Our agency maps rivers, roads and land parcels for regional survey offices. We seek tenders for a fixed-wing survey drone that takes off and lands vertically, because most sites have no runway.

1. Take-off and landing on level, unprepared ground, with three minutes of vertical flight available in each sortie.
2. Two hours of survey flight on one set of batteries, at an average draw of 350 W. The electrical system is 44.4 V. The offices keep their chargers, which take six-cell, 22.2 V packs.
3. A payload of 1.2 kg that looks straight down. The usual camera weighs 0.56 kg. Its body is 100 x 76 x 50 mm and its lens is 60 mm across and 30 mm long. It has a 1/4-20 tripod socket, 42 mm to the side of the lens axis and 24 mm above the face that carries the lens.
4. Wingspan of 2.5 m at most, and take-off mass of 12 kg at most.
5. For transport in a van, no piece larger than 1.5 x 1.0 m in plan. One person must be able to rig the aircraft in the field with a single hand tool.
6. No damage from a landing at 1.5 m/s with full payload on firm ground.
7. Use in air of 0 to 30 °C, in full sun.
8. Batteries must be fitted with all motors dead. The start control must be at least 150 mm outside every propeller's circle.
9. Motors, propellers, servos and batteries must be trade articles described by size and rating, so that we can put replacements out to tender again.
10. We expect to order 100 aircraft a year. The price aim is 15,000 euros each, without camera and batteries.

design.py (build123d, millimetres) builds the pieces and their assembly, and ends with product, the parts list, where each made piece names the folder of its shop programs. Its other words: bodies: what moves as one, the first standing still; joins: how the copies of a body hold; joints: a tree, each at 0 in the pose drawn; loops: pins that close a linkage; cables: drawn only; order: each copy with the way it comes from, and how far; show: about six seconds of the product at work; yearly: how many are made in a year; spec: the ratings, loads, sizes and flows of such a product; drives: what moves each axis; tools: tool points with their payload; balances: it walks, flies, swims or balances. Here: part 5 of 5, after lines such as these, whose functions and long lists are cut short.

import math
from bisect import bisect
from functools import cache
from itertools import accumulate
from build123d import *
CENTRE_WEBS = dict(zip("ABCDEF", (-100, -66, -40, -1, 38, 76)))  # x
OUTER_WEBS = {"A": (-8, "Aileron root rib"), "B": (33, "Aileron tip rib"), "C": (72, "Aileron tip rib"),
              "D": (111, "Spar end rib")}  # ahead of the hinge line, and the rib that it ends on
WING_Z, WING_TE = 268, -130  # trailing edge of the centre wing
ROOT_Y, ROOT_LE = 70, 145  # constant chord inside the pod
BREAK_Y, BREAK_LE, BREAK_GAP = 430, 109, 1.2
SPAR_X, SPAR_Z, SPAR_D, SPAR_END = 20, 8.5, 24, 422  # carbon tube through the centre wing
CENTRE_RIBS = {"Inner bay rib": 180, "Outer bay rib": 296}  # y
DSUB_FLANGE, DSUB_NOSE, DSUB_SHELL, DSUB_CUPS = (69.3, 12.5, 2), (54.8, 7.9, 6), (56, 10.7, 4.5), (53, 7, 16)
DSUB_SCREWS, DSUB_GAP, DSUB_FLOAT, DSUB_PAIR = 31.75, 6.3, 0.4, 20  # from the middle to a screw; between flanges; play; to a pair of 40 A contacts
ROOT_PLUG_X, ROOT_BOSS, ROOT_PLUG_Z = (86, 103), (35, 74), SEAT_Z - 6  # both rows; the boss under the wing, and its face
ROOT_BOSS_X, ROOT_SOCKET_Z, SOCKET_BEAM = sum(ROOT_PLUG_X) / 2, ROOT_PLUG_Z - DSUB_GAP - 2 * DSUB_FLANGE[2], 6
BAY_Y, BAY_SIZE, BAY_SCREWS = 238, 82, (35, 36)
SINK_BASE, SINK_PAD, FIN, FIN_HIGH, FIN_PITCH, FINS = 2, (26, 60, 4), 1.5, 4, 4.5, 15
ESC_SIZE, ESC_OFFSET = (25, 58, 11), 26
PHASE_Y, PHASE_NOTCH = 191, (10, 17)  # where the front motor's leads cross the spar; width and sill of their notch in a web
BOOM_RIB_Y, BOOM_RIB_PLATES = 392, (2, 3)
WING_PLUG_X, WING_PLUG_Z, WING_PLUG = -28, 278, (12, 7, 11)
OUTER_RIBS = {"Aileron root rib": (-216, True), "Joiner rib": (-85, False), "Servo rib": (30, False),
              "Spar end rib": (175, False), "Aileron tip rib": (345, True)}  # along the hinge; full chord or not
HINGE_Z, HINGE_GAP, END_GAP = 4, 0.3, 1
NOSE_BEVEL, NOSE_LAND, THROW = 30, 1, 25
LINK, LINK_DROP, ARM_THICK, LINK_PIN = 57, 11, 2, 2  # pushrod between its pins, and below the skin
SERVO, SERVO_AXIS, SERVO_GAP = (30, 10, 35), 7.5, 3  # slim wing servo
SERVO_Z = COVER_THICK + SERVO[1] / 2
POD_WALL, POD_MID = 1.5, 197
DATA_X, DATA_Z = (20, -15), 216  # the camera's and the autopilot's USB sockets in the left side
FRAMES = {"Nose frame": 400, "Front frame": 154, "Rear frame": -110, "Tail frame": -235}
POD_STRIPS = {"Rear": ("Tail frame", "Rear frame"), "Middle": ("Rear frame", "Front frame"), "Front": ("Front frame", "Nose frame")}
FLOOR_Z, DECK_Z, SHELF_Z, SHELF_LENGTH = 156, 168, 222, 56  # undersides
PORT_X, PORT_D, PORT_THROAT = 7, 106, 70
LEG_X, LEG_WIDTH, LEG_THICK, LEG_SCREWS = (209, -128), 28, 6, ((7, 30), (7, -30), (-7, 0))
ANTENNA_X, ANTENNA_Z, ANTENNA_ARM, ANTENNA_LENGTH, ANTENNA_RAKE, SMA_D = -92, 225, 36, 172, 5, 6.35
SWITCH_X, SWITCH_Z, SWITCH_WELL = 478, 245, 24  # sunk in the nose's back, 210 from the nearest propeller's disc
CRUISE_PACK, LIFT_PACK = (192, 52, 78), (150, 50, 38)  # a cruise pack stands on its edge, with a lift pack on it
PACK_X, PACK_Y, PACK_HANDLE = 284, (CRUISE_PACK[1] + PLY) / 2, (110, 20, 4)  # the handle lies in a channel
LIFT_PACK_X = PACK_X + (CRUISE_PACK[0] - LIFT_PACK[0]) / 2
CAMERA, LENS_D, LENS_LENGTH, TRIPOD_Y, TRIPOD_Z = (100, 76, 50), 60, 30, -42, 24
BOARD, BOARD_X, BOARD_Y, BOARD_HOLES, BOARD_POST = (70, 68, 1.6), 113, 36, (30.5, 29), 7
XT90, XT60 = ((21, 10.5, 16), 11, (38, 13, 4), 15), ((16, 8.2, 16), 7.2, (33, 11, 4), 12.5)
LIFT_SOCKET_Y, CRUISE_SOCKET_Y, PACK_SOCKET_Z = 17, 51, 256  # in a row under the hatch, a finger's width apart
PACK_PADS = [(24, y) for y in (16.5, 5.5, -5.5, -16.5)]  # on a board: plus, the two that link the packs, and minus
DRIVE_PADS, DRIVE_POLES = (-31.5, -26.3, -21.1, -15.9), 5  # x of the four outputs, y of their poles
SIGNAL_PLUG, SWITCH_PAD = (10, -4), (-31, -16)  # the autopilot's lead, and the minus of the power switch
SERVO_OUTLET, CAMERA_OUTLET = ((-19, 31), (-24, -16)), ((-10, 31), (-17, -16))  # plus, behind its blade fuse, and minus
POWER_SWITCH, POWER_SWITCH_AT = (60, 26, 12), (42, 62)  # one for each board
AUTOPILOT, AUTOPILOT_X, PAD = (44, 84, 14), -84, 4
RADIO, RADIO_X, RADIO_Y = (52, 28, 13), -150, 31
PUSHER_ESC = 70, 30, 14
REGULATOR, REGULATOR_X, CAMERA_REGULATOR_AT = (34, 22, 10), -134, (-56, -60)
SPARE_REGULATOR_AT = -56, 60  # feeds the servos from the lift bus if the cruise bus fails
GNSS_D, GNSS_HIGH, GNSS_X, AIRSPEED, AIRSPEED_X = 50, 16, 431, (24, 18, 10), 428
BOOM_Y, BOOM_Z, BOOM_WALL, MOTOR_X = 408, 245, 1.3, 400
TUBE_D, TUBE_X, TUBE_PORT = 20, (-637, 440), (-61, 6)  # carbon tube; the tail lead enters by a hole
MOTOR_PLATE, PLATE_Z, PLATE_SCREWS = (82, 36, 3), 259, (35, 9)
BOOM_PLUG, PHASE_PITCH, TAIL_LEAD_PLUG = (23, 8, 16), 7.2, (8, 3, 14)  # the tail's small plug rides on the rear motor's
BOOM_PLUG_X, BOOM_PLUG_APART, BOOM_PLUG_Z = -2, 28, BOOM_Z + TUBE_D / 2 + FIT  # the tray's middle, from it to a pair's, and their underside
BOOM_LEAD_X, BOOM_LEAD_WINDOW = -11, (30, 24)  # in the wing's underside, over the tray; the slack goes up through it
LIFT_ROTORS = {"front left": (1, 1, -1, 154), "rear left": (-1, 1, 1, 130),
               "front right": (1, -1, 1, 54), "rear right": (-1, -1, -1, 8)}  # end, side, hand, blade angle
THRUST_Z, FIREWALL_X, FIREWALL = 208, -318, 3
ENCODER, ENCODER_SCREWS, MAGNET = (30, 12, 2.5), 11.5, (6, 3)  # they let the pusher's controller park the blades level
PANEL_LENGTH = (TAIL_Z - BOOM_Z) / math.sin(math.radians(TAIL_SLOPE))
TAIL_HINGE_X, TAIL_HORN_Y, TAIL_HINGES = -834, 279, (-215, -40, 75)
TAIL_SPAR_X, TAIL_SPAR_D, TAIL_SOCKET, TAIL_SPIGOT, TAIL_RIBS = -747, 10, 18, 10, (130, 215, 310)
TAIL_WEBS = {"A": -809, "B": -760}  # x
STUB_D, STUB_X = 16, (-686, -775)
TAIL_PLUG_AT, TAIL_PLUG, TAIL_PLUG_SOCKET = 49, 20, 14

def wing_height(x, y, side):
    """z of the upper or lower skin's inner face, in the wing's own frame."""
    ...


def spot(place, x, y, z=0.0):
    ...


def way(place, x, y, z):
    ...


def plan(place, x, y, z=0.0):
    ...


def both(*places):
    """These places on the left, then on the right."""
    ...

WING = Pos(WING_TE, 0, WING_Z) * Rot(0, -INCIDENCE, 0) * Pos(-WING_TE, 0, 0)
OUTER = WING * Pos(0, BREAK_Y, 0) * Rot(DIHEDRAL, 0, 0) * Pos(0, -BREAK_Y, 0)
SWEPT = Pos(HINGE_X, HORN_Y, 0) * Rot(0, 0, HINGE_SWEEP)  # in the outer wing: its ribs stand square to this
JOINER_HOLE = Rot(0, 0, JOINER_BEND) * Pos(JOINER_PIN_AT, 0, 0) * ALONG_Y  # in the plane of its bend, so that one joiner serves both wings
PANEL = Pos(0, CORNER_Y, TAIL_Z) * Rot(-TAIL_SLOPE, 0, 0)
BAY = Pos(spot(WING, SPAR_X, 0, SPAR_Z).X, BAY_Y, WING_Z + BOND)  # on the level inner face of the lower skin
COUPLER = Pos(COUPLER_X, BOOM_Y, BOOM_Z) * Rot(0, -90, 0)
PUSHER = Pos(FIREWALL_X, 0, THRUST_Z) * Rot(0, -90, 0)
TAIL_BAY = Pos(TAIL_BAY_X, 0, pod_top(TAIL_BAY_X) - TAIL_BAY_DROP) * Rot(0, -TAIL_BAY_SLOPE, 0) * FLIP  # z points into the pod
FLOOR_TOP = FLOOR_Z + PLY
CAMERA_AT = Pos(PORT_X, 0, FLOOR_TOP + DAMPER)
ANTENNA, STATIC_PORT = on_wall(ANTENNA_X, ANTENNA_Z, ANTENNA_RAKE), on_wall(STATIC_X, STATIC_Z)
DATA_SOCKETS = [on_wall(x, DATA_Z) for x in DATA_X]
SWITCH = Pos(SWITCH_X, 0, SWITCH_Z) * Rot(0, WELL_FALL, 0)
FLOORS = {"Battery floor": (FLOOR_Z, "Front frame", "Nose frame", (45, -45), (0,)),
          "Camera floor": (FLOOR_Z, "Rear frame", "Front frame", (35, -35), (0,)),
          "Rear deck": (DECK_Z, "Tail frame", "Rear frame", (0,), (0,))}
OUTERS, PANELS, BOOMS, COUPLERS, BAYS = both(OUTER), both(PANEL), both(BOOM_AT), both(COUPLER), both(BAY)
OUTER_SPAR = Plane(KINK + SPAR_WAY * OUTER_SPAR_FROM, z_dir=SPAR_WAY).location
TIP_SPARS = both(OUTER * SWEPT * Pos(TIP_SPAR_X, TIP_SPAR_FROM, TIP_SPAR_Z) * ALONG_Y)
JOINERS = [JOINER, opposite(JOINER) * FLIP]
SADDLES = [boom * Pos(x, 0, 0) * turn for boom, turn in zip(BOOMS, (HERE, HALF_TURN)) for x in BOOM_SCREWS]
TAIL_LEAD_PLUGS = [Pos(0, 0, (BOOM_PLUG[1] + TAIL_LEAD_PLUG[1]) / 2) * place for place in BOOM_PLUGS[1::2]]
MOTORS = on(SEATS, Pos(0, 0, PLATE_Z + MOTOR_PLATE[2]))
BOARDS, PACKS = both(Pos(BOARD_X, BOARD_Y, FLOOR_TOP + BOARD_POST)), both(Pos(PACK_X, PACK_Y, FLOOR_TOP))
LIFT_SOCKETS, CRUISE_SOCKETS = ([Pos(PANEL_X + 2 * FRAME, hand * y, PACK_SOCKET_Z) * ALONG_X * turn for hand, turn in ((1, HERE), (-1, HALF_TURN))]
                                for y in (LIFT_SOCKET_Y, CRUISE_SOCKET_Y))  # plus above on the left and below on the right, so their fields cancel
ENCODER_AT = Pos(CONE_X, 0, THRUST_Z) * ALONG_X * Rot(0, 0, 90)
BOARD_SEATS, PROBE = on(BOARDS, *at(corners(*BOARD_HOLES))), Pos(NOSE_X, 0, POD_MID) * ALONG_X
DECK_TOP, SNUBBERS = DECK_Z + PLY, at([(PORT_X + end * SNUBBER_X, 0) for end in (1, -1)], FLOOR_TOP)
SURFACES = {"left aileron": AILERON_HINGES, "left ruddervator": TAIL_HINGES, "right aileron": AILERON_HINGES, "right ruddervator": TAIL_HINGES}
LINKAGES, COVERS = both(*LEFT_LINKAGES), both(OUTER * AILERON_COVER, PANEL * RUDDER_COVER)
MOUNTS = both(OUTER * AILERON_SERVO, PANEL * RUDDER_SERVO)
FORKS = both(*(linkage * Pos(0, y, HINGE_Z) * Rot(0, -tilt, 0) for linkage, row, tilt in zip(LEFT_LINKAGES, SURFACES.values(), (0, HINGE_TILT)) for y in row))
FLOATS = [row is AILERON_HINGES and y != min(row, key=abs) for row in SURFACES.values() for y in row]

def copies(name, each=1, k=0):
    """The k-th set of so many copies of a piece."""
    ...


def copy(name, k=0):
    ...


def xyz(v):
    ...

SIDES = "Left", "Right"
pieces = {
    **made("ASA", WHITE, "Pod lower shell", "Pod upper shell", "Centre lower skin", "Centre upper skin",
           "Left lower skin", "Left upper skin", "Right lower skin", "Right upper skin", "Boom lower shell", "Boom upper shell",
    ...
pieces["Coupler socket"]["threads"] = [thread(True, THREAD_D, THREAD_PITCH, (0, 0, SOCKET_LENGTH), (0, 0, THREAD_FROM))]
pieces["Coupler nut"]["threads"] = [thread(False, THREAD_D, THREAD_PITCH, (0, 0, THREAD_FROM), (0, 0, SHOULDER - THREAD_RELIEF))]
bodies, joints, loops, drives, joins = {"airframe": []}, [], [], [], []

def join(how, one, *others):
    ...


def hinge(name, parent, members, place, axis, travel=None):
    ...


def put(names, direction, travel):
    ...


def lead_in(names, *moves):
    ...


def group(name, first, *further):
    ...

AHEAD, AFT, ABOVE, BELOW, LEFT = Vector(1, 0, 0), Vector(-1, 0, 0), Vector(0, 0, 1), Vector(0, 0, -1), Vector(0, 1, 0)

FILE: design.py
def lift_drive(k, name):
    """A motor on its plate, and later its propeller."""
    propeller = ("Clockwise propeller-1", "Anticlockwise propeller-1", "Anticlockwise propeller-2", "Clockwise propeller-2")[k]
    bell, clamp, screws = [copy("Lift bell", k), copy("Lift rotor ring", k)], copy("Propeller clamp", k), copies("Propeller screw", 2, k)
    hinge(f"{name} rotor", "airframe", [*bell, propeller, clamp, *screws], MOTORS[k], (0, 0, 1))
    drives.append({"joint": f"{name} rotor", "by": [copy("Lift stator", k), bell[1]], "rated": 0.84, "peak": 1.4, "speed": 8500 * 6})
    motor = [copy("Lift motor base", k), copy("Lift stator", k), *copies("Lift bearing", 2, k), *bell]
    mounting = [group(f"{name} motor", copy("Motor plate", k), put(motor, ABOVE, 40), put(copies("Motor screw", 4, k), BELOW, 20)),
                put(f"@{name} motor", ABOVE, 60), put(copies("Plate screw", 4, k), ABOVE, 45)]
    return mounting, [put(propeller, ABOVE, 30), put(clamp, ABOVE, 20), put(screws, ABOVE, 25)]


def hinge_numbers(k):
    rows = list(SURFACES.values())
    return range(sum(map(len, rows[:k])), sum(map(len, rows[:k + 1])))


def hinge_parts(name, k):
    return [copy(name, j) for j in hinge_numbers(k)]


def hinge_halves(half, k):
    return [copy(f"{'Floating hinge' if FLOATS[j] else 'Hinge'} {half}", FLOATS[:j].count(FLOATS[j])) for j in hinge_numbers(k)]


def webs_of(name, letters, k):
    return [copy(f"{name} web {letter}", k) for letter in letters]


def control(k, name):
    """A control surface with its hinges, its servo on the cover, and the pushrod between them."""
    linkage, surface, horn, rod = LINKAGES[k], copy(name.capitalize()), copy("Horn", k), copy("Pushrod", k)
    eyes, forks, blocks = hinge_halves("eye", k), hinge_halves("fork", k), hinge_parts("Hinge block", k)
    clevises, pins, nuts = (copies(piece, 2, k) for piece in ("Clevis", "Clevis pin", "Jam nut"))
    servo = [copy("Servo", k), copy("Servo arm", k)]
    hinge(name, "airframe", [surface, horn, *forks], linkage * Pos(0, 0, HINGE_Z), (0, 1, 0), THROW)
    hinge(f"{name} servo arm", "airframe", servo[1:], linkage * Pos(LINK, 0, SERVO_Z), (0, 1, 0))
    hinge(f"{name} pushrod", f"{name} servo arm", [rod, *clevises, *pins, *nuts], linkage * Pos(LINK, 0, -LINK_DROP), (0, 1, 0))
    loops.append({"between": [f"{name} pushrod", name], "at": xyz(spot(linkage, 0, 0, -LINK_DROP)), "axis": xyz(way(linkage, 0, 1, 0))})
    lever = (HINGE_Z + LINK_DROP) / (SERVO_Z + LINK_DROP)
    drives.append({"joint": name, "by": servo, "rated": round(0.5 * lever, 2), "peak": round(0.7 * lever, 2), "speed": round(200 / lever)})
    join("glue", surface, horn, *forks)
    join("glue", copy("Aileron spar" if k % 2 == 0 else "Tail hinge spar", k // 2), *eyes, *blocks)
    for block, eye in zip(blocks, eyes):
        join("glue", block, eye)
    cover, inserts = copy(f"{name.capitalize()} cover"), copies("Servo insert", 2, k)
    join("press", cover, *inserts)
    join("press", copy("Servo frame", k), *copies("Frame insert", 4, k))
    for clevis, pin in zip(clevises, pins):
        join("press", clevis, pin)
    forward, along, out = way(linkage, 1, 0, 0), way(linkage, 0, 1, 0), way(linkage, 0, 0, -1)
    return [group(name, surface, put(horn, out, 20), *(put(list(pair), way(FORKS[hinge_numbers(k)[0]], 1, 0, 0), 25) for pair in zip(eyes, forks))),
            put(f"@{name}", -forward, 80),
            group(f"{name} servo", cover, put(inserts, -out, 10), put(servo, -out, 30), put(copies("Servo screw", 2, k), -out, 15)),
            put(f"@{name} servo", out, 40), put(copies("Cover screw", 4, k), out, 20),
            group(f"{name} pushrod", rod, *(put(ends[j], forward * (2 * j - 1), 20) for ends in (nuts, clevises) for j in (0, 1))),
            put(f"@{name} pushrod", out, 20), put(pins, along, 10)]


def outer_wing(k, side):
    lower, upper, root, tip = (copy(f"{side} {name}") for name in ("lower skin", "upper skin", "panel root", "wing tip"))
    joiner, spar, hinge_bar, ribs = copy("Joiner", k), copy("Outer spar", k), copy("Aileron spar", k), [copy(name, k) for name in OUTER_RIBS]
    webs, strips, blocks = webs_of("Outer", OUTER_WEBS, k), [f"{side} wing strip-1", f"{side} tip strip-1"], hinge_parts("Hinge block", 2 * k)
    for skin in (lower, upper):
        join("glue", skin, root, tip, hinge_bar, *ribs, *webs, *strips)
    join("glue", lower, upper, copy("Servo frame", 2 * k), *blocks)
    join("glue", joiner, root, spar)
    join("glue", spar, copy("Spar plug", k))
    join("glue", copy("Tip spar", k), ribs[2])
    join("glue", root, copy("Incidence pin", k), copy("Wing plug", k), copy("Joiner pin", k))
    outboard, up, along = LEFT * (1 - 2 * k), way(OUTERS[k], 0, 0, 1), way(both(OUTER_SPAR)[k], 0, 0, 1)
    return group(f"{side} wing", root, put([copy("Incidence pin", k), copy("Wing plug", k)], -outboard, 40), lead_in(joiner, -along * 300),
                 put(copy("Joiner pin", k), way(JOINERS[k] * JOINER_HOLE, 0, 0, -1), 35), put(spar, along, 100), put(copy("Spar plug", k), along, 30),
                 *(put(rib, along, 480) for rib in ribs[:4]),
                 group(f"{side} lower skin", lower, put(copy("Servo frame", 2 * k), up, 20), put(copies("Frame insert", 4, 2 * k), up, 10)),
                 put(f"@{side} lower skin", -up, 60), put(ribs[4], up, 40), put(copy("Tip spar", k), way(TIP_SPARS[k], 0, 0, 1), 470),
                 put(hinge_bar, up, 40), put(blocks, way(LINKAGES[2 * k], 0, 0, 1), 40), put(webs, up, 40), *(put(strip, up, 40) for strip in strips),
                 put(upper, up, 60), put(tip, way(OUTERS[k], 0, 1 - 2 * k, 0), 30), *control(2 * k, f"{side.lower()} aileron"))


def boom(k, side):
    tube, lower, upper, cap = (copy(name, k) for name in ("Boom tube", "Boom lower shell", "Boom upper shell", "Boom nose"))
    saddles, seats, strips = copies("Boom saddle", 2, k), copies("Motor seat", 2, k), [copies(f"{hand} boom strip", 2, k) for hand in SIDES]
    socket, plug_seat, ferrule = copy("Coupler socket", k), copy("Plug seat", k), copy("Boom ferrule", k)
    join("glue", tube, *saddles, *seats, socket, plug_seat, ferrule)
    pairs = list(zip(copies("Boom socket", 2, k), copies("Boom plug", 2, k)))
    riders = copy("Tail lead socket", k), copy("Tail lead plug", k)
    for pair in pairs:
        join("press", *pair)  # held by its sprung contacts and pulled by hand
        join("snap", plug_seat, *pair)
    for half, rider in zip(pairs[1], riders):
        join("glue", half, rider)
    plugs = [group(f"{side} front plugs", pairs[0][0], put(pairs[0][1], AHEAD, 20)), put(f"@{side} front plugs", ABOVE, 30),
             group(f"{side} rear plugs", pairs[1][0], put(riders[0], ABOVE, 10), group(f"{side} rear plug", pairs[1][1], put(riders[1], ABOVE, 10)),
                   put(f"@{side} rear plug", AHEAD, 20)), put(f"@{side} rear plugs", ABOVE, 30)]
    join("glue", lower, upper)
    for shell in (lower, upper):
        join("glue", shell, cap, tube, *saddles, *seats, *strips[0], *strips[1])
    for j in (0, 1):
        join("glue", saddles[j], copy("Saddle pin", 2 * k + j))
        join("glue", seats[j], copy("Seat pin", 2 * k + j))
        join("press", saddles[j], *copies("Boom insert", 2, 2 * k + j))
        join("press", seats[j], *copies("Seat insert", 4, 2 * k + j))
    return group(f"{side} boom", tube, put(saddles, AHEAD, 560), put(seats[0], AHEAD, 120), put(seats[1], AFT, 320),
                 put(copies("Saddle pin", 2, k), BELOW, 20), put(copies("Seat pin", 2, k), ABOVE, 20),
                 put([*copies("Boom insert", 4, k), *copies("Seat insert", 8, k)], ABOVE, 20), put(plug_seat, ABOVE, 20),
                 group(f"{side} boom shell", lower, *(put(pair, ABOVE, 30) for pair in strips)),
                 put(f"@{side} boom shell", BELOW, 40), put(upper, ABOVE, 40), put(cap, AHEAD, 30), put(ferrule, AFT, 120),
                 group(f"{side} socket", socket, put(copy("Coupler ring", k), AHEAD, 80)), put(f"@{side} socket", AFT, 60),
                 *MOUNTING[2 * k], *MOUNTING[2 * k + 1], *plugs)


def tail_panel(k, side):
    inner, outer, spar, root = copy(f"{side} tail inner skin"), copy("Tail outer skin", k), copy("Tail spar", k), copy("Tail root", k)
    ribs, hinge_bar, frame = copies("Tail rib", len(TAIL_RIBS), k), copy("Tail hinge spar", k), copy("Servo frame", 2 * k + 1)
    webs, strip, blocks = webs_of("Tail", TAIL_WEBS, k), copy("Tail strip", k), hinge_parts("Hinge block", 2 * k + 1)
    tube, spigot, plug = copy("Tail tube", k), copy("Coupler spigot", k), copy("Tail plug", k)
    for skin in (inner, outer):
        join("glue", skin, root, "Tail top-1", hinge_bar, strip, *ribs, *webs)
    join("glue", inner, outer, frame, *blocks)
    join("glue", spar, root, "Tail top-1", *ribs)
    join("glue", tube, root, spigot)
    join("press", plug, spigot, copy("Tail socket", k))  # by its rubber boot, and by its sprung contacts
    down, out, square = way(PANELS[k], 0, 1 - 2 * k, 0), way(PANELS[k], 0, 0, 1), way(LINKAGES[2 * k + 1], 0, 0, 1)
    return [group(f"{side} tail panel", spar, put(ribs, down, 320),
                  group(f"{side} inner skin", inner, put(frame, out, 20), put(copies("Frame insert", 4, 2 * k + 1), square, 10)),
                  put(f"@{side} inner skin", -out, 30), put(hinge_bar, out, 30), put(blocks, square, 30), put([*webs, strip], out, 30),
                  put(outer, out, 30), put(root, down, 60), put(tube, AHEAD, 100),
                  group(f"{side} coupler", spigot, put(plug, AHEAD, 30), put(copy("Tail socket", k), AHEAD, 30), put(copy("Coupler nut", k), AFT, 70)),
                  put(f"@{side} coupler", AHEAD, 50)),
            put(f"@{side} tail panel", down, 40), *control(2 * k + 1, f"{side.lower()} ruddervator")]


def centre_wing():
    lower, upper, spars = "Centre lower skin-1", "Centre upper skin-1", ["Centre spar-1", "Rear spar-1"]
    ribs = [[*(copy(name, k) for name in CENTRE_RIBS), f"{side} boom rib-1"] for k, side in enumerate(SIDES)]
    stiffeners = [name for k, side in enumerate(SIDES) for name in (*webs_of("Centre", CENTRE_WEBS, k), f"{side} centre strip-1")]
    for piece in (lower, upper, *spars):
        join("glue", piece, "Wing root-1", *ribs[0], *ribs[1])
    join("glue", lower, upper, *copies("Bay frame", 4), *stiffeners)
    join("glue", upper, *stiffeners)
    join("glue", "Wing root-1", "Wing fairing-1", *copies("Wing bolt sleeve", 4))
    join("press", "Wing root-1", *copies("Connector insert", 4))
    for k, frame in enumerate(copies("Bay frame", 4)):
        join("press", frame, *copies("Bay insert", 2, k))
    bays = []
    for k, side in enumerate(SIDES):
        join("glue", ribs[k][-1], copy("Wing socket", k), *copies("Boom screw sleeve", 4, k))
        join("press", ribs[k][-1], copy("Lock insert", k))
        join("glue", copy("Heat sink", k), *copies("Lift controller", 2, k))  # thermal tape
        bays += [group(f"{side} controllers", copy("Heat sink", k), put(copies("Lift controller", 2, k), ABOVE, 20)),
                 put(f"@{side} controllers", BELOW, 30), put(copies("Heat sink screw", 4, k), BELOW, 15)]
    return group("centre wing", "Wing root-1", put(spars, LEFT, 520), put(ribs[0], LEFT, 300), put(ribs[1], -LEFT, 300),
                 put([*copies("Wing bolt sleeve", 4), *copies("Boom screw sleeve", 8), *copies("Lock insert", 2)], ABOVE, 50),
                 put(copies("Connector insert", 4), BELOW, 10), put(copies("Root plug", 2), BELOW, 30), put(copies("Connector screw", 4), BELOW, 15),
                 put("Wing socket-1", LEFT, 20), put("Wing socket-2", -LEFT, 20),
                 put(lower, BELOW, 40), put(copies("Bay frame", 4), ABOVE, 50), put(copies("Bay insert", 8), ABOVE, 15),
                 put(stiffeners, way(WING, 0, 0, 1), 50), put(upper, ABOVE, 70), put("Wing fairing-1", ABOVE, 60), *bays)


def chassis():
    """The frames and floors, with all that is screwed or stuck to them on the bench."""
    brackets, boxes = copies("Wing bracket", 2), [*copies("Power switch", 2), "Servo regulator-2", "Camera regulator-1", "Autopilot pad-1"]
    for name, (_, behind, ahead, *_) in FLOORS.items():
        join("glue", copy(name), copy(behind), copy(ahead))
    join("glue", "Battery floor-1", *copies("Battery stop", 2), "Battery keel-1")
    join("glue", "Battery stop-2", "Battery pad-1")
    join("glue", "Camera floor-1", "Board carrier-1", *copies("Snubber", 2))
    join("glue", "Front leg mount-1", "Front frame-1", "Nose frame-1", "Battery floor-1")
    join("glue", "Rear leg mount-1", "Rear frame-1", "Tail frame-1", "Rear deck-1")
    for k in (0, 1):
        join("press", copy("Snubber", k), copy("Snubber sleeve", k))
    join("glue", "Nose shelf-1", "Nose frame-1")
    join("glue", "Front frame-1", "Socket bracket-1", "Socket panel-1")
    join("glue", "Rear frame-1", *brackets)
    # These stand on double-sided tape, and peel off for a change
    join("glue", "Camera floor-1", *boxes)
    join("glue", "Autopilot pad-1", "Autopilot-1")
    join("glue", "Rear deck-1", *copies("Radio", 2), "Servo regulator-1")
    join("glue", "Nose shelf-1", "Satellite receiver-1", "Airspeed sensor-1")
    # Knurled inserts are melted into the nylon, not pressed cold; so are all others
    join("press", "Board carrier-1", *copies("Board insert", 8))
    join("press", "Socket bracket-1", *copies("Connector insert", 4, 1))
    for k, bracket in enumerate(["Socket bracket-1"] * 2 + brackets):
        join("press", bracket, copy("Wing insert", k))
    return group("chassis", "Camera floor-1", put(copies("Damper", 4), ABOVE, 20), put(copies("Floor screw", 4), BELOW, 15),
                 put("Board carrier-1", ABOVE, 20), put(copies("Board insert", 8), ABOVE, 15), put(copies("Power board", 2), ABOVE, 20),
                 put(copies("Board screw", 8), ABOVE, 20), put(boxes, ABOVE, 30), put("Autopilot-1", ABOVE, 30),
                 put(copies("Snubber", 2), ABOVE, 20), put(copies("Snubber sleeve", 2), ABOVE, 20),
                 group("front frame", "Front frame-1",
                       group("socket panel", "Socket panel-1", put([*copies("Pack socket", 2), *copies("Cruise socket", 2)], AFT, 30),
                             put(copies("Socket screw", 8), AHEAD, 20)),
                       put("@socket panel", AHEAD, 20), put("Socket bracket-1", AFT, 30), put(copies("Wing insert", 2), BELOW, 30),
                       put(copies("Connector insert", 4, 1), ABOVE, 20), put(copies("Root socket", 2), ABOVE, 35), put(copies("Connector screw", 4, 1), ABOVE, 25)),
                 put("@front frame", AHEAD, 100),
                 group("rear frame", "Rear frame-1", put(brackets, AHEAD, 20), put(copies("Wing insert", 2, 1), BELOW, 25)), put("@rear frame", AFT, 50),
                 put("Battery floor-1", AHEAD, 20),
                 group("front leg mount", "Front leg mount-1", put("Leg plate-1", AFT, 40)), put("@front leg mount", BELOW, 30),
                 put("Nose frame-1", AHEAD, 20), put("Nose shelf-1", AHEAD, 20),
                 put([*copies("Battery stop", 2), "Battery keel-1"], ABOVE, 30), put("Battery pad-1", AHEAD, 8),
                 put("Satellite receiver-1", ABOVE, 30), put("Airspeed sensor-1", BELOW, 30),
                 group("rear leg mount", "Rear leg mount-1", put("Leg plate-2", AHEAD, 40)), put("@rear leg mount", AFT, 20),
                 put("Rear deck-1", AFT, 20), put("Tail frame-1", AFT, 20),
                 put([*copies("Radio", 2), "Servo regulator-1"], ABOVE, 30))


def pusher():
    """The motor and its encoder go onto the firewall on the bench, and all of it onto the cone from behind."""
    join("glue", "Firewall-1", "Cable bush-1")
    join("glue", "Pusher bell-1", "Shaft magnet-1")
    return [group("pusher", "Firewall-1", put("Cable bush-1", AHEAD, 10),
                  put(["Pusher base-1", "Pusher stator-1", *copies("Pusher bearing", 2), "Pusher bell-1", "Pusher rotor ring-1"], AFT, 60),
                  put([*copies("Pusher screw", 4), "Shaft magnet-1"], AHEAD, 20), put("Pusher encoder-1", AHEAD, 20), put(copies("Encoder screw", 2), AHEAD, 20)),
            put("@pusher", AFT, 40), put(copies("Firewall screw", 4), AFT, 70), put("Motor cowl-1", AFT, 90), put(copies("Cowl screw", 2), AFT, 60)]


def pod():
    lower, upper, frames = "Pod lower shell-1", "Pod upper shell-1", [copy(name) for name in FRAMES]
    mounts = "Front leg mount-1", "Rear leg mount-1"
    strips = [*(strip for name in POD_STRIPS for strip in copies(f"{name} pod strip", 2)), *(f"{side} nose strip-1" for side in SIDES)]
    for shell in (lower, upper):
        join("glue", shell, "Nose cap-1", "Tail ring-1", *frames, *strips)
    join("glue", lower, upper, "Port rim-1", *mounts)
    join("glue", upper, "Hatch rim-1", "Tail bay-1", "Switch housing-1", "Air scoop-1",
         *copies("Antenna socket", 2), *copies("Static port", 2), *copies("Data socket", 2))
    join("glue", "Tail ring-1", "Tail frame-1")
    join("glue", "Nose cap-1", "Airspeed probe-1")
    join("glue", "Tail heat sink-1", "Pusher controller-1")  # thermal tape
    join("press", "Tail bay-1", *copies("Tail bay insert", 4))
    join("press", "Tail ring-1", *copies("Ring insert", 4))
    join("press", "Hatch rim-1", *copies("Hatch insert", 2))
    for k, mount in enumerate(mounts):
        join("glue", mount, copy("Leg plate", k), *copies("Leg spacer", len(LEG_SCREWS), k))
    for strap in copies("Strap", 2):
        join("tie", strap, "Battery floor-1", *copies("Lift pack", 2))  # hook and loop; they squeeze the cruise packs between these
    for name in ("Pack", "Cruise"):
        for k in (0, 1):
            join("press", copy(f"{name} socket", k), copy(f"{name} plug", k))  # held by its sprung contacts and pulled by hand
    antennas, ports, data = ([way(place, 0, 0, 1) for place in places] for places in (both(ANTENNA), both(STATIC_PORT), DATA_SOCKETS))
    cover, button = way(TAIL_BAY, 0, 0, -1), way(SWITCH, 0, 0, 1)
    return [
        {"put": [lower]}, put(["Port rim-1", *strips], ABOVE, 90), chassis(), put("@chassis", ABOVE, 90), put(copies("Leg spacer", 2 * len(LEG_SCREWS)), BELOW, 15),
        group("tail ring", "Tail ring-1", put(copies("Ring insert", 4), AFT, 15)), put("@tail ring", ABOVE, 70),
        group("upper shell", upper, put(["Hatch rim-1", "Tail bay-1", "Switch housing-1"], BELOW, 140), put("Air scoop-1", ABOVE, 40),
              put(copies("Hatch insert", 2), ABOVE, 40), put(copies("Tail bay insert", 4), cover, 20),
              *(put(copy(f"Antenna {name}", k), antennas[k] * side, 30) for k in (0, 1) for name, side in (("socket", -1), ("washer", 1), ("nut", 1))),
              *(put(copy(name, k), data[k] * side, 30) for k in (0, 1) for name, side in (("Data socket", 1), ("Data socket nut", -1))),
              *(put(copy("Static port", k), -ports[k], 15) for k in (0, 1)), put("Arming button-1", button, 40), put("Button nut-1", -button, 30)),
        put("@upper shell", ABOVE, 140), group("nose", "Nose cap-1", put("Airspeed probe-1", AFT, 50)), put("@nose", AHEAD, 40),
        put(copies("Leg bow", 2), BELOW, 30), put(copies("Leg screw", 6), BELOW, 30), *pusher(),
        group("tail cover", "Tail heat sink-1", put("Pusher controller-1", -cover, 20)), put("@tail cover", cover, 40),
        put(copies("Tail bay screw", 4), cover, 20),
        group("camera", "Camera plate-1", put("Camera-1", ABOVE, 70), put("Tripod screw-1", -LEFT, 20)),
        put("@camera", ABOVE, 190), put(copies("Camera plate screw", 4), ABOVE, 160),
        *(put(copy("Antenna", k), antennas[k], 30) for k in (0, 1))]


def through_hatch(name, x, y, z):
    """The left copy, then the right one: off its seat by x, outward by y and up by z, then straight up."""
    return [lead_in(copy(name, k), (x, hand * y, z), (0, 0, 160)) for k, hand in enumerate((1, -1))]


MOUNTING, PROPELLERS = zip(*(lift_drive(k, name) for k, name in enumerate(LIFT_ROTORS)))
hinge("pusher", "airframe", ["Pusher bell-1", "Pusher rotor ring-1", "Shaft magnet-1", "Pusher propeller-1", "Pusher washer-1", "Pusher nut-1"],
      PUSHER, (0, 0, 1))
drives.append({"joint": "pusher", "by": ["Pusher stator-1", "Pusher rotor ring-1"], "rated": 0.5, "peak": 1.3, "speed": 8500 * 6})
order = [*pod(), centre_wing(), put("@centre wing", ABOVE, 80), put(copies("Wing bolt", 4), ABOVE, 70)]
for k, side in enumerate(SIDES):
    order += [boom(k, side), put(f"@{side} boom", BELOW, 80), put(copies("Boom screw", 4, k), ABOVE, 40),
              outer_wing(k, side), put(f"@{side} wing", LEFT * (1 - 2 * k), 230), put(copy("Lock screw", k), ABOVE, 40)]
order += [group("tail", "Tail top-1", *tail_panel(0, "Left"), *tail_panel(1, "Right")), put("@tail", AFT, 60),
          put("Pusher propeller-1", AFT, 40), put("Pusher washer-1", AFT, 30), put("Pusher nut-1", AFT, 30),
          *(step for fitting in PROPELLERS for step in fitting),
          *through_hatch("Cruise pack", 0, 1.5, 1), *through_hatch("Lift pack", 0, 3, 1),
          *through_hatch("Cruise plug", 12, 0, 0), *through_hatch("Pack plug", 12, 0, 0),
          {"put": copies("Strap", 2), "in_place": "threaded"},  # they stay in the floor's slots, and are only closed here
          put("Hatch-1", ABOVE, 50), put(copies("Hatch screw", 2), ABOVE, 30)]

PHASE, SIGNAL, COAX = "black rubber", "grey rubber", "#b08050 plastic"
PAIR, SERVO_CORES = ("red rubber", "black rubber"), ("orange rubber", "red rubber", "brown rubber")
AWG_10, AWG_14, AWG_16, AWG_22, SLEEVED = 5, 3.4, 2.4, 1.3, 5  # over the insulation; three phases in a sleeve
THIN_14 = 2.4  # 14 AWG, 2 mm2, in thin-wall ETFE: three of them pass beside a boom's tube


def lead(d, finish, *points):
    """A cable from point to point, with its corners rounded."""
    points, through = [Vector(p) for p in points], []
    for k, (a, b) in enumerate(zip(points, points[1:])):
        bent = k > 0, k < len(points) - 2
        heading, bend = (b - a).normalized(), min(4 * d + 3, (0.47 if all(bent) else 0.8) * (b - a).length)
        through += [["airframe", xyz(p), xyz(heading)] for p in (a + heading * bend * bent[0], b - heading * bend * bent[1])]
    return {"d": d, "finish": finish, "through": through}


def alongside(side, points):
    """The same route, shifted to one side; the shift turns with it round each corner."""
    points = [Vector(p) for p in points]
    headings, shifts = [(b - a).normalized() for a, b in zip(points, points[1:])], [side]
    for before, after in zip(headings, headings[1:]):
        lean = side.dot(after) / (1 + before.dot(after))
        shifts.append(side - before * lean)
        side = side - (before + after) * lean
    return [p + shift for p, shift in zip(points, [*shifts, side])]


def cores(d, finishes, across, *points):
    """Cores side by side: they start spread out along across, and keep their order round each corner."""
    return [lead(d, finish, *alongside(Vector(across) * d * (k - (len(finishes) - 1) / 2), points)) for k, finish in enumerate(finishes)]


def flipped(points, hand):
    return [(x, hand * y, z) for x, y, z in points]


def core(x, y, place=WING):
    """Midway between the wing's skins."""
    return spot(place, x, y, (wing_height(x, y, 1) + wing_height(x, y, -1)) / 2)


def plug(board, place, z):
    """Where a lead rises from a power board to the height z."""
    foot = spot(BOARDS[board], *place, BOARD[2])
    return [foot, (foot.X, foot.Y, z)]


def switch_pole(k, x, y, z):
    """Where a lead rises from a power switch to the height z."""
    x, y = POWER_SWITCH_AT[0] + x, (POWER_SWITCH_AT[1] + y) * (1 - 2 * k)
    return [(x, y, FLOOR_TOP + POWER_SWITCH[2]), (x, y, z)]


def pilot(x, y, up):
    """Where a lead rises from one of the autopilot's sockets."""
    return [(AUTOPILOT_X + x, y, FLOOR_TOP + PAD + AUTOPILOT[2] + z) for z in (0, up)]


def outward(x, y):
    """Between the root ribs it turns outward, and passes them and the inner bay rib."""
    return [(x, y, core(x, 0).Z), core(x, ROOT_Y), core(x, CENTRE_RIBS["Inner bay rib"] + 4)]


def root_cup(row, y, side):
    """Where a lead leaves a solder cup of the wing's plug (1), or of the pod's socket (-1)."""
    return ROOT_PLUG_X[row], y, (ROOT_PLUG_Z if side > 0 else ROOT_SOCKET_Z) + side * DSUB_CUPS[2]


def ahead_of_spar(x, y):
    """From the rear root plug into the wing."""
    return [root_cup(0, y, 1), (ROOT_PLUG_X[0], y, 287), *outward(x, y)]


def behind_spar(x, y, row, cup):
    """From a root plug, over the spar under the fairing, into the wing."""
    top = spot(WING, SPAR_X, 0, SPAR_Z).Z + SPAR_D / 2
    return [root_cup(row, cup, 1), (ROOT_PLUG_X[row], cup, top - 1.5), (SPAR_X + 24, y, top + 1), (SPAR_X - 2, y, top + 3.5),
            (SPAR_X - 14, y, top - 3), (SPAR_X - 21, y, core(x, 0).Z + 1), *outward(x, y)]


def into_boom_rib(x, z):
    return [core(x, CENTRE_RIBS["Outer bay rib"] + 8), (x, BOOM_RIB_Y - 10, z)]


def tray_pole(end, side, pole, out):
    """So far behind a pole of the front (1) or rear (-1) motor's plugs, on the motor's side (1) or the controller's (-1)."""
    x = BOOM_PLUG_X + end * (BOOM_PLUG_APART + side * (BOOM_PLUG[2] + out))
    return Vector(x, BOOM_Y + pole * PHASE_PITCH, BOOM_PLUG_Z + BOOM_PLUG[1] / 2)


def phases(end, route):
    """A lift motor's three leads: side by side along this route and down into the boom's tray; then bunched, beside the tube, to the motor."""
    ribbon = sorted((alongside(AHEAD * THIN_14 * k, route) for k in (-1, 0, 1)), key=lambda points: -points[-1].X)
    beside, lines = BOOM_Y - (TUBE_D + SLEEVED) / 2, []
    onward = [(end * 65, beside, BOOM_Z), (end * (MOTOR_X - 27), beside, BOOM_Z), (end * (MOTOR_X - 23), BOOM_Y - 11, 254),
              (end * (MOTOR_X - 21.5), BOOM_Y - 4, 259), (end * (MOTOR_X - 21), BOOM_Y - 3, PLATE_Z + 11)]
    for pole, points in enumerate(ribbon, -1):
        (x, _, z), drop = points[-1], tray_pole(end, -1, pole, 8.5)
        bunch = LEFT.rotate(Axis.X, 60 - 120 * pole) * (SLEEVED - THIN_14) / 2
        over = [(end * 54, BOOM_Y - 7, 257.5)] * (pole > 0)
        lines += [[*points, (x, drop.Y, z), (drop.X, drop.Y, z), drop, tray_pole(end, -1, pole, 0)],
                  [tray_pole(end, 1, pole, 0), tray_pole(end, 1, pole, 5), *over, Vector(end * 59, beside, 253 + pole) + bunch, *alongside(bunch, onward)]]
    return [(THIN_14, [PHASE], AHEAD, points) for points in lines]


def side_leads(k, hand):
    """The harness of one side; its points are given for the left."""
    inner, outer, high = BAY_Y - ESC_SIZE[1] / 2, BAY_Y + ESC_SIZE[1] / 2, WING_Z + SINK_PAD[2] + 7.5
    front, rear = BAY.position.X + ESC_OFFSET, BAY.position.X - ESC_OFFSET
    over_spar, rider = spot(WING, SPAR_X, PHASE_Y, SPAR_Z + SPAR_D / 2 + 1.4), TAIL_LEAD_PLUGS[0].position
    supply, servo, signal = (AWG_14, PAIR, LEFT), (AWG_22, SERVO_CORES), (1.5, [SIGNAL], LEFT)
    routes = [
        (*supply, [*ahead_of_spar(59, DSUB_PAIR), (front + 8, inner - 8, high), (front + 8, inner, high)]),
        (*supply, [*behind_spar(-10, 16, 1, DSUB_PAIR), (rear - 3, inner - 8, high), (rear - 3, inner, high)]),
        (*signal, [*ahead_of_spar(53, 8), (front + 2, inner - 8, high), (front + 2, inner, high)]),
        (*signal, [*behind_spar(-16, 11.2, 1, 9), (rear - 10, inner - 8, high), (rear - 10, inner, high)]),
        *phases(-1, [(rear - 6, outer, high), (rear - 6, outer + 8, high), (-20.5, outer + 20, high), *into_boom_rib(-20.5, 278)]),
        *phases(1, [(front, inner + 8, BAY.position.Z + SINK_PAD[2] + ESC_SIZE[2]), (front, inner + 8, high + 12), (front, PHASE_Y, high + 12),
                    (front - 9, PHASE_Y, high + 12), over_spar + (6, 0, 0.3), over_spar + (-6, 0, -0.2), over_spar + (-18, 0, -6), over_spar + (-32, 0, -8),
                    over_spar + (-32, 22, -7), core(-12.5, outer) + (0, 0, 5.5), *into_boom_rib(-12.5, 283)]),
        (*servo, LEFT, [*behind_spar(-32, 2.8, 0, 2.8), *into_boom_rib(-32, 280), (-32, BOOM_Y, 274), (BOOM_LEAD_X, BOOM_Y, 274),
                        (BOOM_LEAD_X, BOOM_Y, rider.Z), rider + AHEAD * TAIL_LEAD_PLUG[2]]),
        (*servo, LEFT, [*behind_spar(-27.5, 7.5, 1, 5), *into_boom_rib(WING_PLUG_X, WING_PLUG_Z), (WING_PLUG_X, BREAK_Y - WING_PLUG[2], WING_PLUG_Z)]),
        *((3.2, [SIGNAL], AHEAD, [root_cup(row, 5, -1), (x, 5, 226 - 4 * row), (72, 50, 230 - 4 * row), (-50, 50, 230 - 4 * row),
                                  *pilot(16, 15 + 5 * row, 38)[::-1]]) for row, x in enumerate(ROOT_PLUG_X)),
        (*servo, AHEAD, [(WING_PLUG_X, BREAK_Y + WING_PLUG[2], WING_PLUG_Z), (WING_PLUG_X, BREAK_Y + 30, WING_PLUG_Z),
                         *(core(*plan(SWEPT, 52, y), OUTER) for y in (-230, -75)),
                         *(spot(MOUNTS[0], 0, y - SERVO_GAP - SERVO[2], SERVO_Z + 1) for y in (-14, 0))]),
        (*servo, LEFT, [rider + AFT * TAIL_LEAD_PLUG[2], rider + AFT * (TAIL_LEAD_PLUG[2] + 5), (TUBE_PORT[0] + 8, BOOM_Y, 260), (TUBE_PORT[0], BOOM_Y, 260),
                        (TUBE_PORT[0], BOOM_Y, BOOM_Z), spot(COUPLER, 0, 0, TAIL_PLUG_AT - TAIL_PLUG_SOCKET)]),
        (*servo, way(PANEL, 0, 1, 0), [spot(COUPLER, 0, 0, TAIL_PLUG_AT + TAIL_PLUG), spot(PANEL, STUB_X[1] - 19, PANEL_LENGTH),
                                       spot(PANEL, STUB_X[1] - 19, TAIL_HORN_Y - SERVO_GAP)]),
        (2, [SIGNAL], AHEAD, [*pilot(-16, 32, 16), (RADIO_X + 16, RADIO_Y + 1, 193), (RADIO_X + 16, RADIO_Y + 1, DECK_TOP + RADIO[2])]),
        (2.5, [COAX], AHEAD, [(RADIO_X, RADIO_Y + 8, DECK_TOP + RADIO[2]), (RADIO_X, RADIO_Y + 8, 212), (ANTENNA_X, RADIO_Y + 8, 214),
                              spot(ANTENNA, 0, 0, -26), spot(ANTENNA, 0, 0, -10)]),
        (3, [SIGNAL], AHEAD, [*flipped(plug(k, SIGNAL_PLUG, 192), hand), (108, 52, 192), (-50, 52, 192), *pilot(8, 37, 15)[::-1]]),
        (AWG_22, [PAIR[1]], AHEAD, [*switch_pole(0, 27, -10, 182), *flipped(plug(k, SWITCH_PAD, 182), hand)[::-1]]),
        (2, [SIGNAL], AHEAD, [*pilot(-8, 37, 19), (-66, 62, 196), *switch_pole(0, -26, 0, 196)[::-1]]),
        (2, [SIGNAL], AHEAD, [*switch_pole(0, -22, 8, 191), (150, 69, 191), (180, 72, 191), (335, 70, 191), (378, 65, 191), (396, 50, 191), (420, 38, 191),
                              (SWITCH_X, 5, 206), spot(SWITCH, 0, 2.5, -18)]),
        (4, ["clear"], AHEAD, [spot(STATIC_PORT, 0, 0, -8), spot(STATIC_PORT, 0, 0, -20), (AIRSPEED_X - 6, 18, 200), (AIRSPEED_X - 6, 0, 200)]),
    ]
    return [cable for d, finishes, across, points in routes for cable in cores(d, finishes, *flipped([across, *points], hand))]


def pack_leads():
    """They leave the packs' rear ends, far from the compass, with plus and minus side by side, and arch to their plugs with slack to pull them."""
    leads, cruise_top = [], FLOOR_TOP + CRUISE_PACK[2]
    lift_end, cruise_end = LIFT_PACK_X - LIFT_PACK[0] / 2, PACK_X - CRUISE_PACK[0] / 2
    for (body, pins, *_), y, d, (x0, y0, z0), arch in ((XT90, LIFT_SOCKET_Y, AWG_10, (lift_end + 10, LIFT_SOCKET_Y, cruise_top + LIFT_PACK[2]), 298),
                                                       (XT60, CRUISE_SOCKET_Y, AWG_14, (cruise_end + 37, 42, cruise_top), 282)):
        back = LIFT_SOCKETS[0].position.X + body[2]
        for hand in (1, -1):
            for pole, finish in zip((1, -1), PAIR):
                x, side, z = back + 3 * d, pole * d / 2, PACK_SOCKET_Z + hand * pole * pins / 2
                leads.append(lead(d, finish, *flipped([(x0, y0 + side, z0), (x0, y0 + side, arch), (x, y + side, arch), (x, y + side, z), (back, y, z)], hand)))
    return leads

def bus_leads():
    """From the sockets to the boards, in pairs, the lift bus's plus by its power switch; and from the lift board up to the wing's sockets."""
    def pole(socket, kind, side, x, low):
        back = spot(socket, -side * kind[1] / 2, 0, -kind[0][2])
        return [back, (x, back.Y, back.Z), (x, back.Y, low)]

    def onto(board, k, z):
        return plug(board, PACK_PADS[k], z)[::-1]

    red, black = PAIR
    leads = [
        lead(AWG_10, red, *pole(LIFT_SOCKETS[0], XT90, 1, 130, 226), (131, 52, 204), (96, 62, 204), *switch_pole(0, 10, 2, 204)[::-1]),
        lead(AWG_10, red, *switch_pole(0, 22, 2, 198), (96, 62, 198), *onto(0, 0, 198)),
        lead(AWG_10, black, *pole(LIFT_SOCKETS[0], XT90, -1, 136, 226), *onto(0, 1, 208)),
        lead(AWG_10, red, *pole(LIFT_SOCKETS[1], XT90, 1, 136, 224), *onto(0, 2, 196)),
        lead(AWG_10, black, *pole(LIFT_SOCKETS[1], XT90, -1, 130, 218), *onto(0, 3, 190)),
        lead(AWG_14, red, *pole(CRUISE_SOCKETS[0], XT60, 1, 142, 226), (143, -8, 226), *onto(1, 0, 196)),
        lead(AWG_14, black, *pole(CRUISE_SOCKETS[0], XT60, -1, 146, 226), (147, -14, 226), *onto(1, 1, 196)),
        lead(AWG_14, red, *pole(CRUISE_SOCKETS[1], XT60, 1, 141, 222), *onto(1, 2, 196)),
        lead(AWG_14, black, *pole(CRUISE_SOCKETS[1], XT60, -1, 136, 222), *onto(1, 3, 196))]
    for x, (row, hand) in zip(DRIVE_PADS, ((0, -1), (0, 1), (1, -1), (1, 1))):
        for side, finish in zip((1, -1), PAIR):
            cup = Vector(root_cup(row, hand * DSUB_PAIR + side * AWG_14, -1))
            leads.append(lead(AWG_14, finish, *plug(0, (x, side * DRIVE_POLES), 178), (BOARD_X + x, BOARD_Y + side * 2, 196 + 4 * hand),
                              cup + (0, -side * AWG_14 / 2, -18), cup + BELOW * 8, cup))
    return leads


def pod_leads():
    def controller(x, y, deep):
        return [spot(TAIL_BAY, x, y, PUSHER_ESC[2] + z) for z in (deep, 0)]

    def regulator(x, y):
        return [(REGULATOR_X + x, y, DECK_TOP + REGULATOR[2] + z) for z in (12, 0)]

    def box(middle, x, y, z):
        return [(middle[0] + x, middle[1] + y, height) for height in (FLOOR_TOP + REGULATOR[2], z)]

    def output(pole, z):
        return plug(1, (DRIVE_PADS[2], pole * DRIVE_POLES), z)

    (red, black), ports, camera_back = PAIR, SHELF_Z - AIRSPEED[2], PORT_X - CAMERA[0] / 2
    return [
        lead(AWG_14, red, *output(1, 202), *switch_pole(1, 22, 2, 202)[::-1]),
        lead(AWG_14, red, *switch_pole(1, 10, 2, 208), (20, -58.5, 208), (-76, -58.5, 208), (-108, -18, 210), *controller(26, 8, 26)),
        lead(AWG_14, black, *output(-1, 208), (74, -55, 208), (-74, -55, 208), (-106, -14, 210), *controller(26, 4, 26)),
        lead(AWG_16, red, *plug(1, SERVO_OUTLET[0], 190), (76, -8, 190), (74, -55.5, 186), (-86, -55.5, 186), (-112, -22, 200), *regulator(-10, -3)),
        lead(AWG_16, black, *plug(1, SERVO_OUTLET[1], 186), (72, -58, 186), (-88, -58, 186), (-114, -25, 200), *regulator(-10, -7)),
        lead(AWG_16, red, *plug(0, SERVO_OUTLET[0], 188), (74, 56.5, 186), *box(SPARE_REGULATOR_AT, 12, -3.5, 186)[::-1]),
        lead(AWG_16, black, *plug(0, SERVO_OUTLET[1], 186), (76, 22, 186), (74, 54, 186), *box(SPARE_REGULATOR_AT, 12, -6, 186)[::-1]),
        lead(AWG_22, red, *plug(1, CAMERA_OUTLET[0], 194), (78, -12, 194), (77, -50, 178), *box(CAMERA_REGULATOR_AT, 12, 9, 178)[::-1]),
        lead(AWG_22, black, *plug(1, CAMERA_OUTLET[1], 178), *box(CAMERA_REGULATOR_AT, 12, 7, 178)[::-1]),
        *cores(AWG_22, PAIR, AHEAD, *box(CAMERA_REGULATOR_AT, 0, -7, 200), (CAMERA_REGULATOR_AT[0], -33, 200), (camera_back, -33, 200)),
        *cores(AWG_16, PAIR, LEFT, *pilot(-16, -6, 16), *regulator(8, -6)),
        *cores(AWG_16, PAIR, AHEAD, *box(SPARE_REGULATOR_AT, -12, -4, 188), *pilot(16, 30, 11)[::-1]),
        lead(1.5, SIGNAL, *pilot(-16, 6, 50), *controller(26, -8, 24)),
        lead(SLEEVED, PHASE, *controller(-26, 0, 55)[::-1], (-270, 0, 188.3), (FIREWALL_X - 10, 0, 188.3)),
        lead(2, SIGNAL, *controller(-18, 8, 38)[::-1], (-280, 0, THRUST_Z), spot(ENCODER_AT, 0, 0, ENCODER[2] + 4)),
        lead(2, SIGNAL, *pilot(16, -26, 24), (camera_back, -26, 201)),
        lead(3, SIGNAL, spot(DATA_SOCKETS[0], 0, 0, -14), (DATA_X[0], 50, DATA_Z - 2), (DATA_X[0], TRIPOD_Y + CAMERA[1], DATA_Z - 2)),
        lead(3, SIGNAL, spot(DATA_SOCKETS[1], 0, 0, -14), (DATA_X[1], 56, DATA_Z - 2), (-66, 56, DATA_Z - 2), *pilot(0, 28, 30)[::-1]),
        lead(3, SIGNAL, *pilot(0, 37, 23), (-50, 70, 200), (150, 69, 200), (180, 72, 200), (335, 70, 200), (378, 65, 200), (396, 52, 200), (GNSS_X, 44, 204),
             (GNSS_X, 44, 230), (GNSS_X, GNSS_D / 2, 230)),
        lead(2, SIGNAL, *pilot(0, -37, 21), (-70, -72, 198), (150, -70, 198), (180, -72, 198), (335, -70, 198), (378, -65, 198), (396, -52, 198),
             (AIRSPEED_X, -44, 202), (AIRSPEED_X, -44, ports + 5), (AIRSPEED_X, -AIRSPEED[1] / 2, ports + 5)),
        lead(4, "clear", spot(PROBE, 0, 0, -36), (AIRSPEED_X + 6, 0, POD_MID), (AIRSPEED_X + 6, 0, ports)),
        lead(4, "clear", (AIRSPEED_X - 6, 0, 200), (AIRSPEED_X - 6, 0, ports))]


HOVER = {f"{name} rotor": hand for name, (_, _, hand, _) in LIFT_ROTORS.items()}


def surfaces(roll=0, pitch=0, yaw=0):
    return {"left aileron": roll, "right aileron": -roll, "left ruddervator": pitch + yaw, "right ruddervator": pitch - yaw}


product = {
    "name": "Fixed-wing VTOL survey drone, 2.5 m",
    "yearly": 100,
    "pieces": pieces, "bodies": bodies, "joins": joins, "joints": joints, "loops": loops, "drives": drives, "order": order,
    # Rails
    #   cruise  44.4 V, 8 A in cruise and 31 A at most: the two cruise packs, by XT60s and 14 AWG, in series on power board 2.
    #     Of their 888 Wh, two hours' cruise and the transition take 82%.
    #     Each pack plugs in on its own side, and fits no socket of the other bus. Power switch 1 lies ahead of board 1, and
    #     power switch 2 between board 2 and the pusher; so the cruise packs alone run avionics, servos and camera, with all motors dead.
    #     Each pack has a slow fuse inside its sleeve, at the plus terminal: 150 A for lift, where full thrust draws 132 A, and 40 A for cruise.
    #   5 V     1.6 A, fused on either power board, by a six-core lead that also brings that bus's voltage and current to the autopilot
    #   7.4 V   8 A, from either power board through its 3 A fuse and its own servo regulator to the autopilot's servo rail
    #   8.4 V   0.7 A, from power board 2 through its 2 A fuse and the camera regulator to the camera
    # Drivers and inputs
    #   arming button: a pole and a two-core lead for each power switch. A press turns both on, and they hold themselves, so a broken
    #     lead or contact changes nothing; held for 2 s it cuts all five drives. In flight the autopilot's hold-on lead to each switch
    #     makes it ignore the button. The packs are plugged and the hatch is closed with the drives dead. The radio's kill command
    #     stops all five controllers.
    #   the wing's root sockets and plugs: each pair carries two 14 AWG pairs from power board 1, and a five-core loom from the
    #     autopilot for each side
    #   lift motors: a 40 A controller each, on the wing's heat sinks; a 14 AWG pair and a signal lead from a root plug, and three
    #     14 AWG thin-wall phases by a boom socket and plug: 16 A in hover and 33 A for seconds. The front and rear pairs have their
    #     halves the other way round, so they can't be swapped. The motors are sensorless: no encoder and no brake.
    #   pusher: the 60 A controller on the tail heat sink; 14 AWG pair from power board 2, signal lead from the autopilot, three phases
    #     through the firewall's bush. With the encoder's lead it parks the blades level for hover and landing, and it is not run on
    #     the ground. Its cooling air comes in at the scoop and leaves through the firewall.
    #   aileron servos: three cores from a root plug, by the wing socket and plug
    #   ruddervator servos: three cores from a root plug, by the tail lead plug and socket, and the tail socket and plug
    #   satellite receiver, airspeed sensor (a hose to the probe, and one by a tee to both static ports), camera trigger, both radios
    #     (with coax to their antennas): a lead each to the autopilot, which feeds them 5 V
    #   pictures and logs: a USB lead each from the camera and the autopilot to a data socket
    # Signal leads and the pusher's sleeved phases are drawn as one cable each. Leads to motors, servos, heat sinks, booms and the tail have
    # a plug and 60 mm of slack behind their cover, and those in the pod are tied to the frames; slack, ties and small plugs aren't drawn
    "cables": [*side_leads(0, 1), *side_leads(1, -1), *pack_leads(), *bus_leads(), *pod_leads()],
    "tools": [{"on": "Camera plate-1", "at": xyz(CAMERA_AT.position), "payload_kg": 1.2}],
    "balances": True,
    "show": [{"move": {name: 1080 * hand for name, hand in HOVER.items()}, "seconds": 1.5, "steady": True},
             {"move": {**{name: 1800 * hand for name, hand in HOVER.items()}, "pusher": 720}, "seconds": 1, "steady": True},
             {"move": {"pusher": 1440, **surfaces(THROW, pitch=THROW)}, "seconds": 1, "steady": True},
             {"move": {"pusher": 2160, **surfaces(-THROW, pitch=-THROW)}, "seconds": 1, "steady": True},
             {"move": {"pusher": 2700, **surfaces(yaw=THROW)}, "seconds": 0.75, "steady": True},
             {"move": {**{name: 2520 * hand for name, hand in HOVER.items()}, "pusher": 3060, **surfaces()}, "seconds": 1, "steady": True}],
    "spec": {"grams": 12000, "size": [None, 2500, None], "volts": 44.4, "watts": 350, "run_hours": 2,
             "loads": [*({"on": copy("Motor plate", k), "newtons": 57, "way": xyz(ABOVE), "at": xyz(motor.position)} for k, motor in enumerate(MOTORS)),
                       {"on": "Firewall-1", "newtons": 45, "way": xyz(AHEAD), "at": xyz(PUSHER.position)}]},  # full thrust
}
